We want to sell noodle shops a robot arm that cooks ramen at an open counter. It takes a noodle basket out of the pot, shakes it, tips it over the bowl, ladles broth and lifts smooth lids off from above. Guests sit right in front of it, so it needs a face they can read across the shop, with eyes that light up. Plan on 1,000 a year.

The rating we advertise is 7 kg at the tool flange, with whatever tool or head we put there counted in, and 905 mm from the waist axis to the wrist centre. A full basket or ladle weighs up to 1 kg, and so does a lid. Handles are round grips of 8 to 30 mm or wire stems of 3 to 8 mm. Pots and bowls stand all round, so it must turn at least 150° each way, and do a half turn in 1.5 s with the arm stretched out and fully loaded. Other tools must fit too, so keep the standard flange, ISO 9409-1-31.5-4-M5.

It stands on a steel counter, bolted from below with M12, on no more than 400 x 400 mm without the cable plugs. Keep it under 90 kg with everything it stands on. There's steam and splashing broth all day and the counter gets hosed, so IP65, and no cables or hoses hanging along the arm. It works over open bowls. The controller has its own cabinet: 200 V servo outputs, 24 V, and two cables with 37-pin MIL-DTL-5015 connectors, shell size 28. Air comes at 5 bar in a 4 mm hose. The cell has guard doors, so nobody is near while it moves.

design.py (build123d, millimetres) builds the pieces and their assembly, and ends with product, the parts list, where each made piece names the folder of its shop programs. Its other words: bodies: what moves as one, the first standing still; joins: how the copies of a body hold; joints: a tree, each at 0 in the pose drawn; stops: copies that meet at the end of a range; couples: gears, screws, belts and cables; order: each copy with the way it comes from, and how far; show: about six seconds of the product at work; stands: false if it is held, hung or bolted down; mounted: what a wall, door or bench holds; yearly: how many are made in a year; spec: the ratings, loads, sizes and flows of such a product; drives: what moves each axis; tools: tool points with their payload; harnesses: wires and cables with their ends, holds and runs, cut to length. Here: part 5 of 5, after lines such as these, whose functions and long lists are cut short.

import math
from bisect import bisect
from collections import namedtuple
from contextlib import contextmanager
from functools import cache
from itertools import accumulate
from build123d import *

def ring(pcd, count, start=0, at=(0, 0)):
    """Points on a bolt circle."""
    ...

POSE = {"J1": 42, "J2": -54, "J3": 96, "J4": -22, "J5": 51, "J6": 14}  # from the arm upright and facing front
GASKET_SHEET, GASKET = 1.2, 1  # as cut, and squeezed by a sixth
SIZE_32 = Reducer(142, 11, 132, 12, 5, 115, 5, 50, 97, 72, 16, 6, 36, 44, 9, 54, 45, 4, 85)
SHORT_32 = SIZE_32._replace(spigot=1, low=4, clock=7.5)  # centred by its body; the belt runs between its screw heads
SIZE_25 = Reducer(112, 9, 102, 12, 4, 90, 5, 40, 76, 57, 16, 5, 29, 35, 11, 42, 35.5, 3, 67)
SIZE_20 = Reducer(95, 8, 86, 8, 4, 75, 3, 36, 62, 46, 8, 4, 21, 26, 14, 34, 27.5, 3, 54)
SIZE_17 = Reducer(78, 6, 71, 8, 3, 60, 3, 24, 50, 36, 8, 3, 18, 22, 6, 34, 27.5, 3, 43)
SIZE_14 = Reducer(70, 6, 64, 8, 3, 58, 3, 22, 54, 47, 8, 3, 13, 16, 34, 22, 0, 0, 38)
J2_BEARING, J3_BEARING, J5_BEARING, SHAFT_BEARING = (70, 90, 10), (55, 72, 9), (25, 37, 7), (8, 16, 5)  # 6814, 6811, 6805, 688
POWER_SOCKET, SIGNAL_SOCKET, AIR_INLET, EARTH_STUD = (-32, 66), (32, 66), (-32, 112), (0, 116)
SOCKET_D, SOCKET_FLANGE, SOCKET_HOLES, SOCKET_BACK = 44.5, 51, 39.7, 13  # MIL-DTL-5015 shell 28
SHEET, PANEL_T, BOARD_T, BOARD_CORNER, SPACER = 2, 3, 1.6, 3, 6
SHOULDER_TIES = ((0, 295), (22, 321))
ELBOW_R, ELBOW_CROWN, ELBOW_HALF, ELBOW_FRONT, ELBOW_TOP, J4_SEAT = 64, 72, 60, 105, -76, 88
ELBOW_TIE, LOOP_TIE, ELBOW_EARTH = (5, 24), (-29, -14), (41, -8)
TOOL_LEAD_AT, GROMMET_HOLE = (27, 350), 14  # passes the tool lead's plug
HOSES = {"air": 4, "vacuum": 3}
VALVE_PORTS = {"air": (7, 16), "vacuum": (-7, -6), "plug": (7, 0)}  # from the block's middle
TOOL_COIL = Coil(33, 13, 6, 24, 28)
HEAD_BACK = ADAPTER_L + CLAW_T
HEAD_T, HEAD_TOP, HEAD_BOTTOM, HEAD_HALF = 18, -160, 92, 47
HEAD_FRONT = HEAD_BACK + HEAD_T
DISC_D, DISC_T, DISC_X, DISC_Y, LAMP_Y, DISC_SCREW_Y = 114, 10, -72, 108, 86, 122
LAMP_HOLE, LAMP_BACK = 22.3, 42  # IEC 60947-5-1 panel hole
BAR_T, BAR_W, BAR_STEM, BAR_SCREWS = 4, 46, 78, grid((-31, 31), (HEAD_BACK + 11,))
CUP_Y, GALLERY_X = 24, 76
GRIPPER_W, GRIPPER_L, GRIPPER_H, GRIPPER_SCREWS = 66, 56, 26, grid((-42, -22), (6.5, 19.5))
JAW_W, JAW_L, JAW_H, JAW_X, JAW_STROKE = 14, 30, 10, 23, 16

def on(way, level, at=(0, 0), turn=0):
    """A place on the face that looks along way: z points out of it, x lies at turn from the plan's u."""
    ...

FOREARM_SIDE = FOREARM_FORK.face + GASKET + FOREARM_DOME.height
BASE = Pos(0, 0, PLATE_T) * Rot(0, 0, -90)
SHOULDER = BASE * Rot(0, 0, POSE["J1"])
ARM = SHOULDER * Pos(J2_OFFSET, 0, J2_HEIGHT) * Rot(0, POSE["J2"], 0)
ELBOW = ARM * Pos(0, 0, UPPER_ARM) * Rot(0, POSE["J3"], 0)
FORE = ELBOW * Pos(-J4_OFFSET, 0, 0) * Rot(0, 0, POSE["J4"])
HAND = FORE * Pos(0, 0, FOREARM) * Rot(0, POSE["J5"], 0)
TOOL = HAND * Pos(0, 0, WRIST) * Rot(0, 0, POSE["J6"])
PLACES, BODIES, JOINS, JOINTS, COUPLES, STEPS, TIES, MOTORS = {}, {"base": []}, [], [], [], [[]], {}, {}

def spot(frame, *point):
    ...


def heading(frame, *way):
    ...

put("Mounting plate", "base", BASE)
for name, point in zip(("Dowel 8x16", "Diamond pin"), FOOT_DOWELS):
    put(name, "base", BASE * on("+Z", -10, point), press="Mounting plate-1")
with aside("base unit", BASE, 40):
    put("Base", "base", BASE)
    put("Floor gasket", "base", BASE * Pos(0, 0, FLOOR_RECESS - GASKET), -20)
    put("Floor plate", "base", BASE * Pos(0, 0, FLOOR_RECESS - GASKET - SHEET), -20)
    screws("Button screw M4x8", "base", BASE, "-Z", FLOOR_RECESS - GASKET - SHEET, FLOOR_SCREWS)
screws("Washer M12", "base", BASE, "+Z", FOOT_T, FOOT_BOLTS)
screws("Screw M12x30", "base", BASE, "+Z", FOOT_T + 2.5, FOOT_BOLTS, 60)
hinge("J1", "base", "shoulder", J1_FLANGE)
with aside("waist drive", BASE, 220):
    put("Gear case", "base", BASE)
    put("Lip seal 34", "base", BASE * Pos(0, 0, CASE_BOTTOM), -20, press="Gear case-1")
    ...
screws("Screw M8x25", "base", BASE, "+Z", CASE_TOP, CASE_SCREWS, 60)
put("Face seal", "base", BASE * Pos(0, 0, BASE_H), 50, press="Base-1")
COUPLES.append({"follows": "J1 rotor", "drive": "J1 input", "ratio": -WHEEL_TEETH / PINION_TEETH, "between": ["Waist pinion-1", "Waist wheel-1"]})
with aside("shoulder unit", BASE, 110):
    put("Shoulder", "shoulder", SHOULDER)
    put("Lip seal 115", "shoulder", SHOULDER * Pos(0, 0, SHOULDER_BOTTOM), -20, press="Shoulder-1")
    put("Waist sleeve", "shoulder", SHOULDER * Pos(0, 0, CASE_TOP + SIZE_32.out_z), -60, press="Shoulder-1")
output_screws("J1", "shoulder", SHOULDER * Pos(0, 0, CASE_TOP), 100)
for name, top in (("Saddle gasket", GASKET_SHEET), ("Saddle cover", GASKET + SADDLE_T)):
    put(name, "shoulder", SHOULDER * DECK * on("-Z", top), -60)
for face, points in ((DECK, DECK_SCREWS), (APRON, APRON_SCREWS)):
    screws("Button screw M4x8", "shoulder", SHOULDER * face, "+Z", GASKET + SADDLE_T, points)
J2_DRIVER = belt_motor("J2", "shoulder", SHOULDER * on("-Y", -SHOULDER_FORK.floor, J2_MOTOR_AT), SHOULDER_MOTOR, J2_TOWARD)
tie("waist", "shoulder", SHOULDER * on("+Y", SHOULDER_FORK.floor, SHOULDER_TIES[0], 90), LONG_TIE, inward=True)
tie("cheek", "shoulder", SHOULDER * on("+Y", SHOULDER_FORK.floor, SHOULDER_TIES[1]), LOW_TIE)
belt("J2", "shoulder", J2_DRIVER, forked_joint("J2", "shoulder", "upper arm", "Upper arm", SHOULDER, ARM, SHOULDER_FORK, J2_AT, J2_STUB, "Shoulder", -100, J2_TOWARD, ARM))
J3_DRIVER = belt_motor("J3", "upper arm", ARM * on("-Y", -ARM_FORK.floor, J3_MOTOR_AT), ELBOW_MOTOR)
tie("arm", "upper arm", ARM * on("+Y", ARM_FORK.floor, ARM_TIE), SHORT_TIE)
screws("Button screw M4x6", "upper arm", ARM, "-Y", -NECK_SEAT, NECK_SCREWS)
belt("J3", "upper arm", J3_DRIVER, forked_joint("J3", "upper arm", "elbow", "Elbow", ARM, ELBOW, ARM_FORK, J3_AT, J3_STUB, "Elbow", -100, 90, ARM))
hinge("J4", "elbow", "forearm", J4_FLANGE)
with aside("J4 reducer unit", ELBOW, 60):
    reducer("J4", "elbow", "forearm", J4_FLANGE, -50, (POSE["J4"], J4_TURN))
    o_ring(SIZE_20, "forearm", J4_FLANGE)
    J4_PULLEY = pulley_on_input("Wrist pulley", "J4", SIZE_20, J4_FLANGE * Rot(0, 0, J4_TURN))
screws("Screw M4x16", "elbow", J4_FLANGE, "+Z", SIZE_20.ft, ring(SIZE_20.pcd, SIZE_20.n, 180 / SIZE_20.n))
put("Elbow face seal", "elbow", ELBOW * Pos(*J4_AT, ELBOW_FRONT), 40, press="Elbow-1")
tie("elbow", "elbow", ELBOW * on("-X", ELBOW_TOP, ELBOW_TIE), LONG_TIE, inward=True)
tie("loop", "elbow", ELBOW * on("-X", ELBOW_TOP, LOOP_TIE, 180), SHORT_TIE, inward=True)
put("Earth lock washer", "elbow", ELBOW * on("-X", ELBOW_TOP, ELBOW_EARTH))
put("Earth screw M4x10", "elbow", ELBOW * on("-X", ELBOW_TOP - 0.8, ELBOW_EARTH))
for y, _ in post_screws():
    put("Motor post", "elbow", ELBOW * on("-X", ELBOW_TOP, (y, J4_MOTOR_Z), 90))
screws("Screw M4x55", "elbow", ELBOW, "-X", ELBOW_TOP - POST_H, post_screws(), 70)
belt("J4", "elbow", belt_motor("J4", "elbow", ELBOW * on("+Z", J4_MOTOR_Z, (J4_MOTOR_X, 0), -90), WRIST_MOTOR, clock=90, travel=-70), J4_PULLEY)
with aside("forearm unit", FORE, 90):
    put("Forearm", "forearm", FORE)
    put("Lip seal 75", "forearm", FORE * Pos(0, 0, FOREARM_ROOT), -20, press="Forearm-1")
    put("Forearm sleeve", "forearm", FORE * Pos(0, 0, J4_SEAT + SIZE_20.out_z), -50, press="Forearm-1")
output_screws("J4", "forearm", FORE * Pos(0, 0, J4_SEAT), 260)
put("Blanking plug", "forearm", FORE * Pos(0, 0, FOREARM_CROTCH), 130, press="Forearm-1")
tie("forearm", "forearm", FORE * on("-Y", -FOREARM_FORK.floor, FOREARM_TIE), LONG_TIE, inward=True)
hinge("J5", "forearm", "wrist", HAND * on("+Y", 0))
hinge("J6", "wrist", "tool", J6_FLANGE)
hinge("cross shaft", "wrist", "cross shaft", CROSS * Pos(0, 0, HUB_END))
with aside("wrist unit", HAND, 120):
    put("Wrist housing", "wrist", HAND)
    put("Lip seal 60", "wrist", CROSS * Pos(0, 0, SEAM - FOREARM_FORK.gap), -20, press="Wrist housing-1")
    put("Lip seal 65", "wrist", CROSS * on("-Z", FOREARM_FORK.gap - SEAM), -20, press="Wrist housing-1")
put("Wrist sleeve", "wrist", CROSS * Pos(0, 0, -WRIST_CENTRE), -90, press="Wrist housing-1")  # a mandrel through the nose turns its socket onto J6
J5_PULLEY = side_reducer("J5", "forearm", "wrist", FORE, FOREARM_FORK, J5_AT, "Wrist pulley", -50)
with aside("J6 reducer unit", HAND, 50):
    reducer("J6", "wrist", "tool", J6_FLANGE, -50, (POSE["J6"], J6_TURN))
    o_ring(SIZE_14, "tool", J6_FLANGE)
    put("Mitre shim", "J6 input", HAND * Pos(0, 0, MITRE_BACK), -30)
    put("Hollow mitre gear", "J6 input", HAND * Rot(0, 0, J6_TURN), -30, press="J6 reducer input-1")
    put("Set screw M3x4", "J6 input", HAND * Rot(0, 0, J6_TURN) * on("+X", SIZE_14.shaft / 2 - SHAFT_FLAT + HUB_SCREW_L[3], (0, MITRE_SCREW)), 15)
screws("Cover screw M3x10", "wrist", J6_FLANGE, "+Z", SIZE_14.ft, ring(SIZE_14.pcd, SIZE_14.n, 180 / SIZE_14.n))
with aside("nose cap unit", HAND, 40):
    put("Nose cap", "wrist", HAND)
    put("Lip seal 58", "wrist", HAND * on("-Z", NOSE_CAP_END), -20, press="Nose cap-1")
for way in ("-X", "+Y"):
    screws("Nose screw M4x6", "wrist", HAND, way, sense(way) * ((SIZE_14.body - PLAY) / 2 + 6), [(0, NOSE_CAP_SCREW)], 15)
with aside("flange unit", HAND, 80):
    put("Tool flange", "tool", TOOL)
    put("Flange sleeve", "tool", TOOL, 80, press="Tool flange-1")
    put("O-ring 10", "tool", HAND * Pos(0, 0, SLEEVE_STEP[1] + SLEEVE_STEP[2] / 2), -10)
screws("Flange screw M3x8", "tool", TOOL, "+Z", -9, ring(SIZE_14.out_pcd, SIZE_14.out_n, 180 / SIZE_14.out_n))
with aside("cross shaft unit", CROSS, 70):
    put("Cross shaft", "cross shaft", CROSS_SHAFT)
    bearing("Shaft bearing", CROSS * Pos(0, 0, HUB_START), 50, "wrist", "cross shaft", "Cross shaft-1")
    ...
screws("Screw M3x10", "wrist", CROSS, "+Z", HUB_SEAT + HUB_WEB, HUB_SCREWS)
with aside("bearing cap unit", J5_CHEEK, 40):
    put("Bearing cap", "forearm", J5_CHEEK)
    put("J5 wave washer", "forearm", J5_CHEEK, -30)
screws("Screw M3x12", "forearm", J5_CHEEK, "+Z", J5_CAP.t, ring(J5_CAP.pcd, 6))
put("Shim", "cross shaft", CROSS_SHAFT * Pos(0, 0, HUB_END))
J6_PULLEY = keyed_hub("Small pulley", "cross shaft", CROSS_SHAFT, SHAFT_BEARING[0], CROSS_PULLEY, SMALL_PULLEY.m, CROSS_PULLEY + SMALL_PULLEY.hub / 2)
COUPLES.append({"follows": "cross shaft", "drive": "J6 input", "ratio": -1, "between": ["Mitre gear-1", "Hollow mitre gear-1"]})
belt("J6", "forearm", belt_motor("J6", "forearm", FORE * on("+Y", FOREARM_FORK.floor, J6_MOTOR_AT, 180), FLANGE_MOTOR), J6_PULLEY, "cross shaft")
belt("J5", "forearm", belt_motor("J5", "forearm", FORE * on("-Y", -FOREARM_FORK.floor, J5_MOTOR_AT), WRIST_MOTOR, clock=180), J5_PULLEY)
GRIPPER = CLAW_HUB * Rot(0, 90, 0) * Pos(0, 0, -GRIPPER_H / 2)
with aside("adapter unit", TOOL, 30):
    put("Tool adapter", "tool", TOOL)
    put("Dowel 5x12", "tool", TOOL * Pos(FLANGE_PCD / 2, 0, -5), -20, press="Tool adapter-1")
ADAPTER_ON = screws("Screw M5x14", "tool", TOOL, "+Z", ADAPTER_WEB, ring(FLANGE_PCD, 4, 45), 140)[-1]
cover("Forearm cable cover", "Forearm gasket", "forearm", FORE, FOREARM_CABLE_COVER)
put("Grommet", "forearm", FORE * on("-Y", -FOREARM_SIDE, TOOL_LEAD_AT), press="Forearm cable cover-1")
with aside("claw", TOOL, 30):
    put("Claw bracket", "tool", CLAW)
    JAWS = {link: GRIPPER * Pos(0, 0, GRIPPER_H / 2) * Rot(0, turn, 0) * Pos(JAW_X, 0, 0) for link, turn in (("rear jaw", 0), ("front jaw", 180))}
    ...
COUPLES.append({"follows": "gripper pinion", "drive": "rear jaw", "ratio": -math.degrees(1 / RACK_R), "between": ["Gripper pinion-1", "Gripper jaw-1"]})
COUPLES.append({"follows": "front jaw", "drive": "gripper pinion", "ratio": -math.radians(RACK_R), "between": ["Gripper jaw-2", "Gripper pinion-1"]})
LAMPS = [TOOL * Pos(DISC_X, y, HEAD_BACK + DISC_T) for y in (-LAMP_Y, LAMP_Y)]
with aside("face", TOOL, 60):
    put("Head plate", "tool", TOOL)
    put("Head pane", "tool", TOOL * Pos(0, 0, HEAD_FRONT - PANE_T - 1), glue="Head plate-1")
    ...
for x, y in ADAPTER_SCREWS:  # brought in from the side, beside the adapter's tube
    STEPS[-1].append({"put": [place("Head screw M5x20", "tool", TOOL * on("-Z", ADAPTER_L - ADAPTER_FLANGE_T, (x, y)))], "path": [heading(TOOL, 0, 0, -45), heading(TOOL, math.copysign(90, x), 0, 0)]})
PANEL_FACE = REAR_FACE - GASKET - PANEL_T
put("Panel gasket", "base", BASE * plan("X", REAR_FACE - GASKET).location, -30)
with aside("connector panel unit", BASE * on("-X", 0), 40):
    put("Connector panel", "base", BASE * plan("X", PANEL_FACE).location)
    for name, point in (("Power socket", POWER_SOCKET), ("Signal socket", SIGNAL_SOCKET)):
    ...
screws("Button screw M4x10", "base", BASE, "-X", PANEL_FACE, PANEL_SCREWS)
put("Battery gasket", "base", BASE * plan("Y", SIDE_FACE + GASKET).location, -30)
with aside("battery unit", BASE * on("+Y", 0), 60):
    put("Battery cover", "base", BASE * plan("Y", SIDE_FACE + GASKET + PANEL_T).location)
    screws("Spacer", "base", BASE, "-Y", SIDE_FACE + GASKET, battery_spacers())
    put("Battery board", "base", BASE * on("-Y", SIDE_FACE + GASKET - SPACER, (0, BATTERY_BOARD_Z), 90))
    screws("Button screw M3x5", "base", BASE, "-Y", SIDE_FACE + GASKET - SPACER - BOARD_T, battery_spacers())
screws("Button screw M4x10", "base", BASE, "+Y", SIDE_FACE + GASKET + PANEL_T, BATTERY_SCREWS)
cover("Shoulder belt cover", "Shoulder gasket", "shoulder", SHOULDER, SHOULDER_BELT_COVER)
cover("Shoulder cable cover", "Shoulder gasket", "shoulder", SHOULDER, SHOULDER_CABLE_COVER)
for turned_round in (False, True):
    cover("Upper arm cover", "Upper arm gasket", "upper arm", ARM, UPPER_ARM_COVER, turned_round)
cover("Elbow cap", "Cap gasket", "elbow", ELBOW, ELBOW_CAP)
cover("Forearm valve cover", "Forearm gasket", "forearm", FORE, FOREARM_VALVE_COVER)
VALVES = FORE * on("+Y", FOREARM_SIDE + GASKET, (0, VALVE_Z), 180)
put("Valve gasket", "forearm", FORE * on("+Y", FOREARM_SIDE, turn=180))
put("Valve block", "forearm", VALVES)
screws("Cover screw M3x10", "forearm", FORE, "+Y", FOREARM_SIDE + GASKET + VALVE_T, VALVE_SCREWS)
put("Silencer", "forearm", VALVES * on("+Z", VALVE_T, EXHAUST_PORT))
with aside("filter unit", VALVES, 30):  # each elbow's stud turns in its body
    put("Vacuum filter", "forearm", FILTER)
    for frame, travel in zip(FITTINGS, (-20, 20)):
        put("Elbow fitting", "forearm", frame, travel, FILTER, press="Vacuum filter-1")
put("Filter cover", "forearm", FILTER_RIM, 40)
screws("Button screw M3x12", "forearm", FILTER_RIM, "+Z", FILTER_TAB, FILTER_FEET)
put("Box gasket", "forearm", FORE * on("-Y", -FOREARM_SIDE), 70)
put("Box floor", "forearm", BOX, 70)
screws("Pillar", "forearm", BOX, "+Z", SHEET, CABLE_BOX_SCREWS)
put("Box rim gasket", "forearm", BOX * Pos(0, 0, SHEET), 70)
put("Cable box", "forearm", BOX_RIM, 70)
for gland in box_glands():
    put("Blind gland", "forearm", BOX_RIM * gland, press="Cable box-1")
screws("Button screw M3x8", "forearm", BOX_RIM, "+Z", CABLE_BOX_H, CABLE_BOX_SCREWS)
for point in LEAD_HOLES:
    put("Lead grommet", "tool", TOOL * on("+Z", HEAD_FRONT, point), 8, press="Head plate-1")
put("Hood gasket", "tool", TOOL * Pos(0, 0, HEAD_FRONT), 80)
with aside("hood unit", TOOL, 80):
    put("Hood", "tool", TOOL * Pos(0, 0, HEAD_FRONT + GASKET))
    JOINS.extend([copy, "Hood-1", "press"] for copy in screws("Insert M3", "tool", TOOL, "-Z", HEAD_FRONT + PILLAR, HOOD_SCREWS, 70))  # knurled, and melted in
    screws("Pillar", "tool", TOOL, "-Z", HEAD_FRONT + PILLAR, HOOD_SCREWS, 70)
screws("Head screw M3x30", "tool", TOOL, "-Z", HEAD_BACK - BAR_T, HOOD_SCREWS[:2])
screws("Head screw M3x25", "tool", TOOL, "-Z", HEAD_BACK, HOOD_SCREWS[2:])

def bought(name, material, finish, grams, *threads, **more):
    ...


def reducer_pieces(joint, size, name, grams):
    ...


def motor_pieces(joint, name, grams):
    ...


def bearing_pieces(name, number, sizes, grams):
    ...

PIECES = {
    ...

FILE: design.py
    "Shim": bought("bearing shim 8 x 10.4 x 0.5", "steel", "bright steel", 0.1),
    "Mitre shim": bought("shim ring DIN988 16 x 22 x 0.5", "steel", "bright steel", 0.7),
    "Key 3x10": bought("parallel key DIN6885 A 3 x 3 x 10, steel C45", "steel C45", "bright steel", 0.66),
    "Key 5x20": bought("parallel key DIN6885 A 5 x 5 x 20, steel C45", "steel C45", "bright steel", 3.7),
    "Washer M12": {"bought": "ISO7089 M12", "finish": "stainless steel"},
    "Earth lock washer": bought("toothed lock washer for M4, 4.3 x 8", "spring steel", "zinc steel", 0.1),
    "Insert M3": {"bought": "INSERT M3x6"},
    "Button screw M3x5": {"bought": "ISO7380 M3x5", "finish": "stainless steel"},
    "Button screw M3x8": {"bought": "ISO7380 M3x8", "finish": "stainless steel"},
    "Button screw M3x12": {"bought": "ISO7380 M3x12", "finish": "stainless steel"},
    "Button screw M4x6": {"bought": "ISO7380 M4x6", "finish": "stainless steel"},
    "Button screw M4x8": {"bought": "ISO7380 M4x8", "finish": "stainless steel"},
    "Button screw M4x10": {"bought": "ISO7380 M4x10", "finish": "stainless steel"},
    "Button screw M4x12": {"bought": "ISO7380 M4x12", "finish": "stainless steel"},
    "Cover screw M3x10": {"bought": "ISO4762 M3x10", "finish": "stainless steel"},
    "Cover screw M4x12": {"bought": "ISO4762 M4x12", "finish": "stainless steel"},
    "Cover screw M4x16": {"bought": "ISO4762 M4x16", "finish": "stainless steel"},
    "Disc screw M3x10": {"bought": "ISO7380 M3x10", "finish": "blackened steel"},
    "Dowel 5x12": {"bought": "ISO2338 5x12"},
    "Dowel 6x20": bought("hardened dowel pin ISO8734 6 x 20", "alloy steel", "bright steel", 4.4),
    "Dowel 8x16": {"bought": "ISO2338 8x16"},
    "Diamond pin": bought("diamond locating pin 8 x 16, hardened", "alloy steel", "bright steel", 5.3),
    "Earth screw M4x5": {"bought": "ISO7380 M4x5"},
    "Earth screw M4x10": {"bought": "ISO7380 M4x10"},
    "Flange screw M3x8": {"bought": "ISO4762 M3x8", "finish": "stainless steel"},
    "Head screw M3x25": {"bought": "ISO4762 M3x25", "finish": "stainless steel"},
    "Head screw M3x30": {"bought": "ISO4762 M3x30", "finish": "stainless steel"},
    "Head screw M5x12": {"bought": "ISO4762 M5x12", "finish": "stainless steel"},
    "Head screw M5x20": {"bought": "ISO4762 M5x20", "finish": "stainless steel"},
    "Nose screw M4x6": {"bought": "ISO4026 M4x6", "finish": "stainless steel"},
    "Screw M3x8": {"bought": "ISO4762 M3x8"},
    "Screw M3x10": {"bought": "ISO4762 M3x10"},
    "Screw M3x12": {"bought": "ISO4762 M3x12"},
    "Screw M4x8": {"bought": "ISO4762 M4x8"},
    "Screw M4x10": {"bought": "ISO4762 M4x10"},
    "Screw M4x12": {"bought": "ISO4762 M4x12"},
    "Screw M4x14": {"bought": "ISO4762 M4x14"},
    "Screw M4x16": {"bought": "ISO4762 M4x16"},
    "Screw M4x55": {"bought": "ISO4762 M4x55"},
    "Screw M5x12": {"bought": "ISO4762 M5x12"},
    "Screw M5x14": {"bought": "ISO4762 M5x14"},
    "Screw M5x16": {"bought": "ISO4762 M5x16"},
    "Screw M5x20": {"bought": "ISO4762 M5x20"},
    "Screw M6x20": {"bought": "ISO4762 M6x20"},
    "Screw M8x25": {"bought": "ISO4762 M8x25"},
    "Screw M12x30": {"bought": "ISO4762 M12x30", "finish": "stainless steel"},
    "Set screw M3x4": {"bought": "ISO4026 M3x4"},
    "Set screw M4x5": {"bought": "ISO4026 M4x5"},
    "Set screw M5x6": {"bought": "ISO4026 M5x6"},
    "Set screw M8x8": {"bought": "ISO4026 M8x8"},
    **reducer_pieces("J1", SIZE_32, "strain wave reducer, hollow unit 32 with rear flange, 50 to 1, 108 N m on average (nominal 76), peak 216", (2750, 900, 380)),
    **reducer_pieces("J2", SHORT_32, "strain wave reducer, high-torque hollow unit 32 with rear flange, 100 to 1, 281 N m on average (nominal 178), peak 433", (2750, 900, 380)),
    **reducer_pieces("J3", SIZE_25, "strain wave reducer, high-torque hollow unit 25 with rear flange, 100 to 1, 140 N m on average (nominal 87), peak 204", (1380, 480, 190)),
    **reducer_pieces("J4", SIZE_20, "strain wave reducer, hollow unit 20 with rear flange, 50 to 1, 34 N m on average (nominal 25), peak 56", (850, 310, 120)),
    **reducer_pieces("J5", SIZE_17, "strain wave reducer, high-torque hollow hat unit 17 without end covers, 50 to 1, 34 N m on average (nominal 21), peak 44", (380, 130, 60)),
    **reducer_pieces("J6", SIZE_14, "strain wave reducer, high-torque hollow hat unit 14 without end covers, 50 to 1, 9 N m on average (nominal 7), peak 23", (310, 160, 50)),
    **motor_pieces("J1", "600 W, 60 frame, side sockets, with a seat for a shaft seal", (1920, 80)),
    **motor_pieces("J2", "600 W, 60 frame, rear sockets", (1920, 80)),
    **motor_pieces("J3", "400 W, 60 frame", (1520, 80)),
    **motor_pieces("J4", "150 W, 40 frame", (700, 22)),
    **motor_pieces("J5", "150 W, 40 frame", (700, 22)),
    **motor_pieces("J6", "100 W, 40 frame", (580, 22)),
    **bearing_pieces("J2 bearing", 6814, J2_BEARING, 135),
    **bearing_pieces("J3 bearing", 6811, J3_BEARING, 80),
    **bearing_pieces("J5 bearing", 6805, J5_BEARING, 22),
    **bearing_pieces("Shaft bearing", 688, SHAFT_BEARING, 4),
}


# ======================================================================== Wiring
# The controller stands in a cabinet of its own, with the six servo amplifiers, the brake outputs and the stop button that cuts them.
# It fuses every line to the arm, and the cell's guard doors are in its stop circuit: nobody reaches the forks while they move.
# Power socket:  200 V three-phase from one amplifier to each motor (U, V, W, earth; 3.8 A rated at most, three times that for a second), and 24 V 0.3 A to each brake.
# Signal socket: a screened twisted RS-485 pair for each encoder, with a pin for its screen at every plug; 5 V 0.4 A for them through the battery board,
#                which adds 3.6 V for the turn counts; 24 V 0.6 A with the lamp and gripper lines to the tool board; 24 V 0.05 A for each of the three valves.
# Earth:         from the power socket to the panel's screw and on to the elbow's, and to each motor's frame, which earths its link through bare seats: 0.08 ohm at most.
# Air inlet:     5 bar to the valve block, whose ejector draws the vacuum for the cups.
MOTOR_LINES = {"U": "red", "V": "white", "W": "black", "PE": "green-yellow", "BRAKE+": "yellow", "BRAKE-": "blue"}
MOTOR_AMPS = {"J1": 3.8, "J2": 3.8, "J3": 2.6, "J4": 1.4, "J5": 1.4, "J6": 1}
DATA_LINES = {"DP": "white", "DN": "blue", "SCREEN": "bare"}
SIGNAL_PINS = ["+5V", "GND"]
ENCODER_PINS = [*["VBAT"] * 6, *["ENC5V", "GND"] * 6]
TOOL_PINS, GRIPPER_PINS, LAMP_PINS = ("+24V", "GND", "LAMP", "OPEN", "CLOSE", "DONE"), ("FUSED", "GND", "OPEN", "CLOSE", "DONE"), ("FUSED", "SWITCHED")
VALVE_PINS = ("VALVES+", "SUCK", "HOLD", "BLOW")
TOOL_PLUG = 272, (45, -6), 90  # the tool lead parts here, so that the J5 belt and its cover come off over it
TOOL_HOUSING = "Nano-Fit 2x3"  # carries 24 V, and takes none of the 200 V motor plugs beside it
ELBOW_PLUGS = {"elbow power": (6, 28, (-45, -33)), "elbow signal": (11, 28, (-56, -28))}  # pins in a row, and place: the forearm's harness parts here, and frees the J4 belt
SOCKET_PINS = ((30, 18), (20, 12), (10, 6), (0, 1))
HEAD_ON = "Head screw M5x20-4"
COLOURS = ("red", "black", "orange", "violet", "grey", "brown")


def wire_end(copy, by, frame, **more):
    """frame: z out of the socket, x along its row."""
    return {"on": copy, "by": by, "at": spot(frame, 0, 0, 0), "out": heading(frame, 0, 0, 1), "row": heading(frame, 1, 0, 0), **more}


def solder_cups(copy, at):
    frame = BASE * on("+X", PANEL_FACE - GASKET + SOCKET_BACK, at)
    return wire_end(copy, "solder", frame, pins={str(k + 1): spot(frame, *p, 0) for k, p in enumerate(p for d, n in SOCKET_PINS for p in ring(d, n))})


def hold(frame, at, along, **by):
    return {**by, "at": spot(frame, *at), "along": heading(frame, *along)}


def led(frame, *points):
    return [spot(frame, *p) for p in points]


def coiled(frame, coil):
    """Right-handed round the frame's z, from the axis and back to it. Hose, wires and braid are heat-set so on a mandrel, and wind and unwind instead of twisting."""
    end = coil.start + coil.turns * coil.pitch
    tail = [(coil.d * (1 - t**2) ** 2, 180 * t, coil.pitch / 2 * t + (coil.tail - coil.pitch / 2) * t**2) for t in (0.25, 0.5, 0.75, 1)]
    turns = [(coil.d, a, coil.start + coil.pitch * a / 360) for a in range(0, 360 * coil.turns + 1, 45)]
    way = [*[(d, -a, coil.start - rise) for d, a, rise in tail[::-1]], *turns, *[(d, a, end + rise) for d, a, rise in tail]]
    return [spot(frame, *ring(d, 1, a)[0], z) for d, a, z in way]


def braided(*via):
    """Over a joint the wires lie loose in a greased braid, so that each bends and twists by itself."""
    return {"via": list(via), "cover": "braid"}


def elbow_plugs(way, other):
    return {name: wire_end("Elbow-1", f"Micro-Fit 2x{row}", ELBOW * on(way, z, at, 90), mates=f"{other}.{name}") for name, (row, z, at) in ELBOW_PLUGS.items()}


ARM_ENDS = {
    "power": solder_cups("Power socket-1", POWER_SOCKET),
    "signal": solder_cups("Signal socket-1", SIGNAL_SOCKET),
    "earth": wire_end("Earth screw M4x5-1", "ring M4", BASE * on("+X", PANEL_FACE + PANEL_T, EARTH_STUD) * Rot(0, -90, 0)),
    "elbow earth": wire_end("Earth screw M4x10-1", "ring M4", ELBOW * on("-X", ELBOW_TOP, ELBOW_EARTH, 60) * Rot(0, -90, 0)),
    "inlet": wire_end("Air inlet-1", "fitting", BASE * on("+X", PANEL_FACE + 16, AIR_INLET)),
    "controller": {"board": "Battery board-1", "ref": "J1"},
    "encoders": {"board": "Battery board-1", "ref": "J2"},
    "air": wire_end("Valve block-1", "fitting", VALVES * on("-Z", -6, VALVE_PORTS["air"])),
    **elbow_plugs("+Z", "Forearm"),
}
FOREARM_ENDS = {
    **elbow_plugs("-Z", "Arm"),
    "valves": wire_end("Valve block-1", "JST PH 4", VALVES * on("-Z", -6, VALVE_PORTS["plug"], 90)),
    "tool": wire_end("Forearm-1", TOOL_HOUSING, FORE * on("-Z", *TOOL_PLUG), mates="Tool lead.arm"),
}
ARM_WIRES = [["PE", "power.37", "earth.1", "AWG16 green-yellow"], ["PE", "earth.1", "elbow earth.1", "AWG18 PTFE flex green-yellow"]]
ARM_CABLES, FOREARM_WIRES, FOREARM_CABLES = [{"kind": "PU hose 4x2.5", "d": HOSES["air"], "from": "inlet", "to": "air"}], [], []
FREE_PINS = {plug: iter(range(1, 38)) for plug in ("signal", *ELBOW_PLUGS)}


def single_wire(net, source, end, pin, size, amps, plug="elbow signal"):
    """To an end in the forearm it goes by way of that plug pair."""
    to = f"{end}.{pin}"
    if end in FOREARM_ENDS:
        to = f"{plug}.{next(FREE_PINS[plug])}"
        FOREARM_WIRES.append([net, to, f"{end}.{pin}", size, amps])
    ARM_WIRES.append([net, source, to, size, amps])


def data_pair(joint, end):
    stations = [(plug, [next(FREE_PINS[plug]) for _ in DATA_LINES]) for plug in ("signal", "elbow signal")[: 1 + (end in FOREARM_ENDS)]] + [(end, (1, 2, 6))]
    for cables, (first, starts), (second, ends) in zip((ARM_CABLES, FOREARM_CABLES), stations, stations[1:]):
        cores = [[f"{joint}_{line}", str(a), str(b), colour, 0.06] for (line, colour), a, b in zip(DATA_LINES.items(), starts, ends)]
        cables.append({"kind": "1x2x0.05 screened twisted pair robot cable", "d": 2.6, "from": first, "to": second, "cores": cores})


for k, joint in enumerate(POSE):
    ends, last = FOREARM_ENDS if joint in ("J5", "J6") else ARM_ENDS, {"after": "J5 belt-1"} if joint == "J5" else {}  # that motor bars the way to the other
    ends[f"{joint} motor"] = wire_end(f"{joint} motor-1", "Micro-Fit 2x3", MOTORS[joint][0], keyed="by the length of its branch", **last)
    ends[f"{joint} encoder"] = wire_end(f"{joint} motor-1", "JST GH 6", MOTORS[joint][1], keyed="by the length of its branch", **last)
    for pin, (line, colour) in enumerate(MOTOR_LINES.items(), 1):
        gauge, amps = (26, 0.3) if pin > 4 else (20 if MOTOR_AMPS[joint] > 2 or line == "PE" else 24, MOTOR_AMPS[joint] * (pin < 4))
        single_wire(f"{joint}_{line}", f"power.{6 * k + pin}", f"{joint} motor", pin, f"AWG{gauge} PTFE flex {colour}", amps, "elbow power")
    data_pair(joint, f"{joint} encoder")
    for pin, source, colour in ((3, 1 + k, "orange"), (4, 7 + 2 * k, "red"), (5, 8 + 2 * k, "black")):
        single_wire(ENCODER_PINS[source - 1], f"encoders.{source}", f"{joint} encoder", pin, f"AWG28 PTFE flex {colour}", 0.06)
for plug, nets in (("controller", SIGNAL_PINS), ("tool", TOOL_PINS), ("valves", VALVE_PINS)):
    for k, net in enumerate(nets):
        single_wire(net, f"signal.{next(FREE_PINS['signal'])}", plug, k + 1, f"AWG26 PTFE flex {COLOURS[k]}", 0.6 if net in ("+5V", "+24V", "GND") else 0.05)

HARNESSES = [
    {
        "name": "Arm",
        "after": "@J6 motor unit",
        "ends": ARM_ENDS,
        "holds": {  # each tie goes over a turn of silicone tape, which keeps the wires off the bracket
            "rear": hold(BASE, (-92, -52, 72), (1, -0.3, 0)),
            "side": hold(BASE, (-25, 58, 55), (1, 0, 0)),
            "base": hold(BASE, (1.8, 0, 61), (0, 0, 1), tie=TIES["base"]),
            "waist": hold(SHOULDER, (SHOULDER_TIES[0][0], 65, 286.5), (0, 1, 0), tie=TIES["waist"]),
            "cheek": hold(SHOULDER, (SHOULDER_TIES[1][0] - 8, 132.5, SHOULDER_TIES[1][1]), (0, 0, 1), tie=TIES["cheek"]),
            "arm": hold(ARM, (-0.2, 114, 318), (0, 0, 1), tie=TIES["arm"]),
            "elbow": hold(ELBOW, (-28.5, -2.7, ELBOW_TIE[1]), (0, 0, 1), tie=TIES["elbow"]),
        },
        "runs": [
            ["power", 55, "rear"],
            ["earth", 95, *led(BASE, (-135, -14, 100)), "rear"],
            ["inlet", 69, "rear"],
            ["rear", 175, *led(BASE, (-40, -60, 45), (-4, -28, 24)), "base"],
            ["signal", 125, *led(BASE, (-85, 55, 62)), "side"],
            ["controller", 110, *led(BASE, (30, 66, 52), (26, 46, 48)), "side"],
            ["encoders", 130, *led(BASE, (35, 55, 100), (35, 62, 62)), "side"],
            ["J1 motor", 60, "side"],
            ["J1 encoder", 75, *led(BASE, (-52, 50, 22)), "side"],
            ["side", 120, *led(BASE, (4, 50, 36), (4, 22, 26)), "base"],
            braided("base", 315, *led(SHOULDER, (0, 0, 150), (4, 3, 228), (12, 12, 266), (6, 38, 285)), "waist"),
            ["waist", 100, *led(SHOULDER, (-10, 88, 284), (-25, 70, 280)), "J2 motor"],
            ["waist", 115, *led(SHOULDER, (-8, 88, 276), (-23, 70, 264)), "J2 encoder"],
            braided("waist", 105, *led(SHOULDER, (0, 102, 284), (9, 126, 293)), "cheek"),
            braided("cheek", 545, *led(SHOULDER, (22, 134, 368)), *led(ARM, (0, 105, 0), (0, 30, 0), (0, -5, 60), (0, 35, 162), (0, 85, 241)), "arm"),
            ["arm", 185, *led(ARM, (-7, 106, 336), (-14, 98, 308), (-12, 74, 254)), "J3 motor"],
            {"via": ["arm", 220, *led(ARM, (-14, 112, 340), (-30, 104, 308), (-18, 72, 242)), "J3 encoder"], "cover": "sleeve"},
            braided("arm", 290, *led(ARM, (0, 120, 405), (0, 102, 442)), *led(ELBOW, (0, 55, -4), (-14, 26, -18), (-27, 2, -6)), "elbow"),
            ["elbow", 125, *led(ELBOW, (-40, -4, 42), (-52, -5, 24), (-56, -3, -16)), "J4 motor"],
            ["elbow", 155, *led(ELBOW, (-44, -4, 48), (-60, -6, 26), (-56, -4, -22)), "J4 encoder"],
            ["elbow", 165, *led(ELBOW, (-36, 8, 46), (-48, 22, 26), (-58, 24, -25), (-66, 22, -39)), "elbow earth"],
            ["elbow", 70, *led(ELBOW, (-36, -18, 54)), "elbow power"],
            ["elbow", 75, *led(ELBOW, (-42, -15, 55)), "elbow signal"],
            ["elbow", 525, *led(ELBOW, (-34, 6, 52), (-52, 14, 40), (-54, 14, -10), (-40, 18, -46), (-14, 26, -36), (-12, 20, 4), (-20, 8, 44), (-25.5, 0, 75), (-25.5, 0, 128)),
             *led(FORE, (8, -8, 172), (24, -10, 200), (26, 2, 228), (0, 24, 246)), "air"],
        ],
        "wires": ARM_WIRES,
        "cables": ARM_CABLES,
    },

    {
        "name": "Forearm",
        "after": "@J6 motor unit",
        "ends": FOREARM_ENDS,
        "holds": {
            "loop": hold(ELBOW, (-49.5, -22.2, LOOP_TIE[1]), (0, 0, -1), tie=TIES["loop"]),
            "forearm": hold(FORE, (1.3, 1.5, 205), (0, 0, 1), tie=TIES["forearm"]),
            "wrist motors": hold(FORE, (-35, 0, 255), (0, 0, 1)),
        },
        "runs": [
            ["elbow power", 38, *led(ELBOW, (-48, -22, -2)), "loop"],
            ["elbow signal", 36, *led(ELBOW, (-52, -21, -2)), "loop"],
            braided("loop", 360, *led(ELBOW, (-40, -14, -42), (-20, 4, -52), (0, 20, -38), (6, 22, -8), (-6, 10, 32), (-17, 0, 70), (-17, 0, 130)), "forearm"),
            ["forearm", 70, "wrist motors"],
            ["wrist motors", 60, *led(FORE, (-36, 22, 279)), "J5 motor"],
            ["wrist motors", 70, *led(FORE, (-34, 24, 268), (-30, 45, 274)), "J5 encoder"],
            ["wrist motors", 100, *led(FORE, (-39, -16, 315)), "J6 motor"],
            ["wrist motors", 100, *led(FORE, (-32, -30, 315)), "J6 encoder"],
            ["forearm", 120, *led(FORE, (-12, 10, 228), (-24, 30, 205)), "valves"],
            ["forearm", 82, "tool"],
        ],
        "wires": FOREARM_WIRES,
        "cables": FOREARM_CABLES,
    },
    {
        "name": "Tool lead",
        "after": ADAPTER_ON,
        "ends": {
            "arm": wire_end("Forearm-1", TOOL_HOUSING, FORE * on("+Z", *TOOL_PLUG), mates="Forearm.tool", fitted_in_place=True),
            "vacuum": wire_end("Valve block-1", "fitting", VALVES * on("-Z", -6, VALVE_PORTS["vacuum"])),
            "board": {"board": "Tool board-1", "ref": "J1", "fitted_in_place": True, "after": HEAD_ON},
            "cups": wire_end("Push-in fitting-1", "fitting", TOOL * Pos(GALLERY_X, 0, HEAD_FRONT + 15), after=HEAD_ON),
        },
        "holds": {
            "hose": hold(FORE, (32, -4, 318), (0, -0.3, 1)),
            "grommet": hold(FORE, (TOOL_LEAD_AT[0], 2 - FOREARM_SIDE, TOOL_LEAD_AT[1]), (0, -1, 0), by="Grommet-1", after="Grommet-1"),
            "head": hold(TOOL, (2.6, 0, 160), (0, 0, 1), tie=TIES["head"], after=HEAD_ON),
        },
        "runs": [
            ["arm", 42, "hose"],
            ["vacuum", 180, *led(FORE, (16, 35, 205), (32, 14, 222), (32, 12, 275)), "hose"],
            ["hose", 85, *led(FORE, (28, -35, 349)), "grommet"],
            braided("grommet", 1800, *led(FORE, (24, -104, 365), (12, -113, 392), (2, -100, 423), (0, -65, 430)), *led(HAND, (0, -20, -3), (0, 1, 16)),
                    *coiled(TOOL, TOOL_COIL), "head"),
            ["head", 90, *led(TOOL, (-22, 0, 182)), "board"],
            ["head", 125, *led(TOOL, (20, 0, 186), (58, 0, 184)), "cups"],
        ],
        "wires": [[net, f"arm.{k + 1}", f"board.{k + 1}", f"AWG26 PTFE flex {COLOURS[k]}", 0.6 if k < 2 else 0.05] for k, net in enumerate(TOOL_PINS)],
        "cables": [{"kind": "PU hose 3x2", "d": HOSES["vacuum"], "from": "vacuum", "to": "cups"}],
    },
    {
        "name": "Gripper lead",
        "after": HEAD_ON,
        "ends": {"board": {"board": "Tool board-1", "ref": "J2", "fitted_in_place": True}, "gripper": wire_end("Gripper-1", "lead", GRIPPER * on("+Z", GRIPPER_H, (0, 8 - GRIPPER_L)), pitch=1.2)},
        "holds": {"plate": hold(TOOL, (12, 22, HEAD_FRONT + 1.7), (1, 0, 0), by="tape", on="Head plate-1")},
        "runs": [{"via": ["board", 70, *led(TOOL, (-17, 18, 162)), "plate", 165, *led(TOOL, (44, 15, 147), (54, 12, 125), (53, 20, 96), (38, 35, 78)), "gripper"], "cover": "sleeve"}],
        "wires": [[net, f"board.{k + 1}", f"gripper.{k + 1}", f"AWG26 PTFE {COLOURS[k]}", 0.5 if k < 2 else 0.01] for k, net in enumerate(GRIPPER_PINS)],
    },
    *[
        {
            "name": f"Lamp lead {n + 1}",
            "after": "Lamp nut-2",
            "ends": {"board": {"board": "Tool board-1", "ref": f"J{n + 3}", "keyed": "both lamps are on one circuit"}, "lamp": wire_end(f"Lamp-{n + 1}", "lead", LAMPS[n] * on("-Z", -LAMP_BACK), pitch=2)},
            "holds": {"bar": hold(TOOL, (DISC_X, 45 * k, HEAD_BACK - BAR_T - 1.4), (0, k, 0), by="tape", on="Lamp bar-1")},
            "runs": [{"via": ["board", 120, *led(TOOL, (-60, 15 * k, 162), (-72, 14 * k, 135), (-72, 18 * k, 106)), "bar", 90, *led(TOOL, (-72, 64 * k, 95), (-72, 72 * k, 64)), "lamp"], "cover": "sleeve"}],
            "wires": [[net, f"board.{pin + 1}", f"lamp.{pin + 1}", f"AWG26 PTFE {COLOURS[pin]}", 0.02] for pin, net in enumerate(LAMP_PINS)],
        }
        for n, k in enumerate((-1, 1))
    ],
]

# Joint: continuous and peak torque (within the reducer's average and peak limits, and the geared motor's at 65 to 70% efficiency), top speed.
RATINGS = {"J1": (76, 216, 356), "J2": (212, 395, 252.5), "J3": (82, 204, 303), "J4": (20, 56, 475), "J5": (16.2, 34, 475), "J6": (7, 23, 760)}
product = {
    "name": "Six-axis ramen cooking arm",
    "yearly": 1000,
    "pieces": PIECES,
    "bodies": BODIES,
    "joins": JOINS,
    "joints": JOINTS,
    "couples": COUPLES,
    "stops": [{"joint": "rear jaw", "at": 0, "between": ["Gripper jaw-1", "Gripper-1"]}, {"joint": "rear jaw", "at": JAW_STROKE, "between": ["Gripper jaw-1", "Gripper jaw-2"]}],
    "drives": [
        *[{"joint": joint, "by": [f"{joint} motor-1", f"{joint} rotor-1"], "rated": rated, "peak": peak, "speed": speed, "brake": True, **({"with": "J5"} if joint == "J6" else {})} for joint, (rated, peak, speed) in RATINGS.items()],
        {"joint": "rear jaw", "by": ["Gripper-1", "Gripper jaw-1"], "rated": 140, "peak": 140, "speed": 40, "brake": True},
    ],
    "tools": [{"on": "Tool flange-1", "at": spot(TOOL, 0, 0, 0), "payload_kg": 7}],
    "harnesses": HARNESSES,
    "order": STEPS[0],
    "stands": False,
    "mounted": ["Mounting plate-1"],
    "show": [
        {"move": {"J1": 85, "J2": 62, "J3": 22, "J4": 21, "J5": -86, "J6": 6}, "seconds": 1.6},
        {"move": {"rear jaw": JAW_STROKE}, "seconds": 0.4},
        {"move": {"J2": 42, "J3": 12, "J5": -56}, "seconds": 0.7},
        {"move": {"J3": 24, "J5": -68}, "seconds": 0.3},
        {"move": {"J3": 12, "J5": -56}, "seconds": 0.3},
        {"move": {"J1": -90, "J2": 84, "J3": -6, "J5": -80}, "seconds": 1.4},
        {"move": {"J4": -25, "J6": -45}, "seconds": 0.7},
        {"move": {"J1": 0, "J2": 0, "J3": 0, "J4": 0, "J5": 0, "J6": 0, "rear jaw": 0}, "seconds": 1.4},
        {"light": True, "seconds": 0.6},
    ],
    # 51 kg of arm, 24 kg of mounting plate, and an estimated 3 kg of tool head
    "spec": {
        "grams": 78000, "volts": 200, "ip": 65, "mates": [["Tool flange-1", "PCD 31.5"]],
        "flows": [{"of": "air", "bar": 0.6, "in": spot(TOOL, HEAD_BOTTOM + 8, y, HEAD_BACK + HEAD_T / 2), "out": spot(TOOL, GALLERY_X, 0, HEAD_FRONT + 12), "bore": 2} for y in (-CUP_Y, CUP_Y)],
    },
}
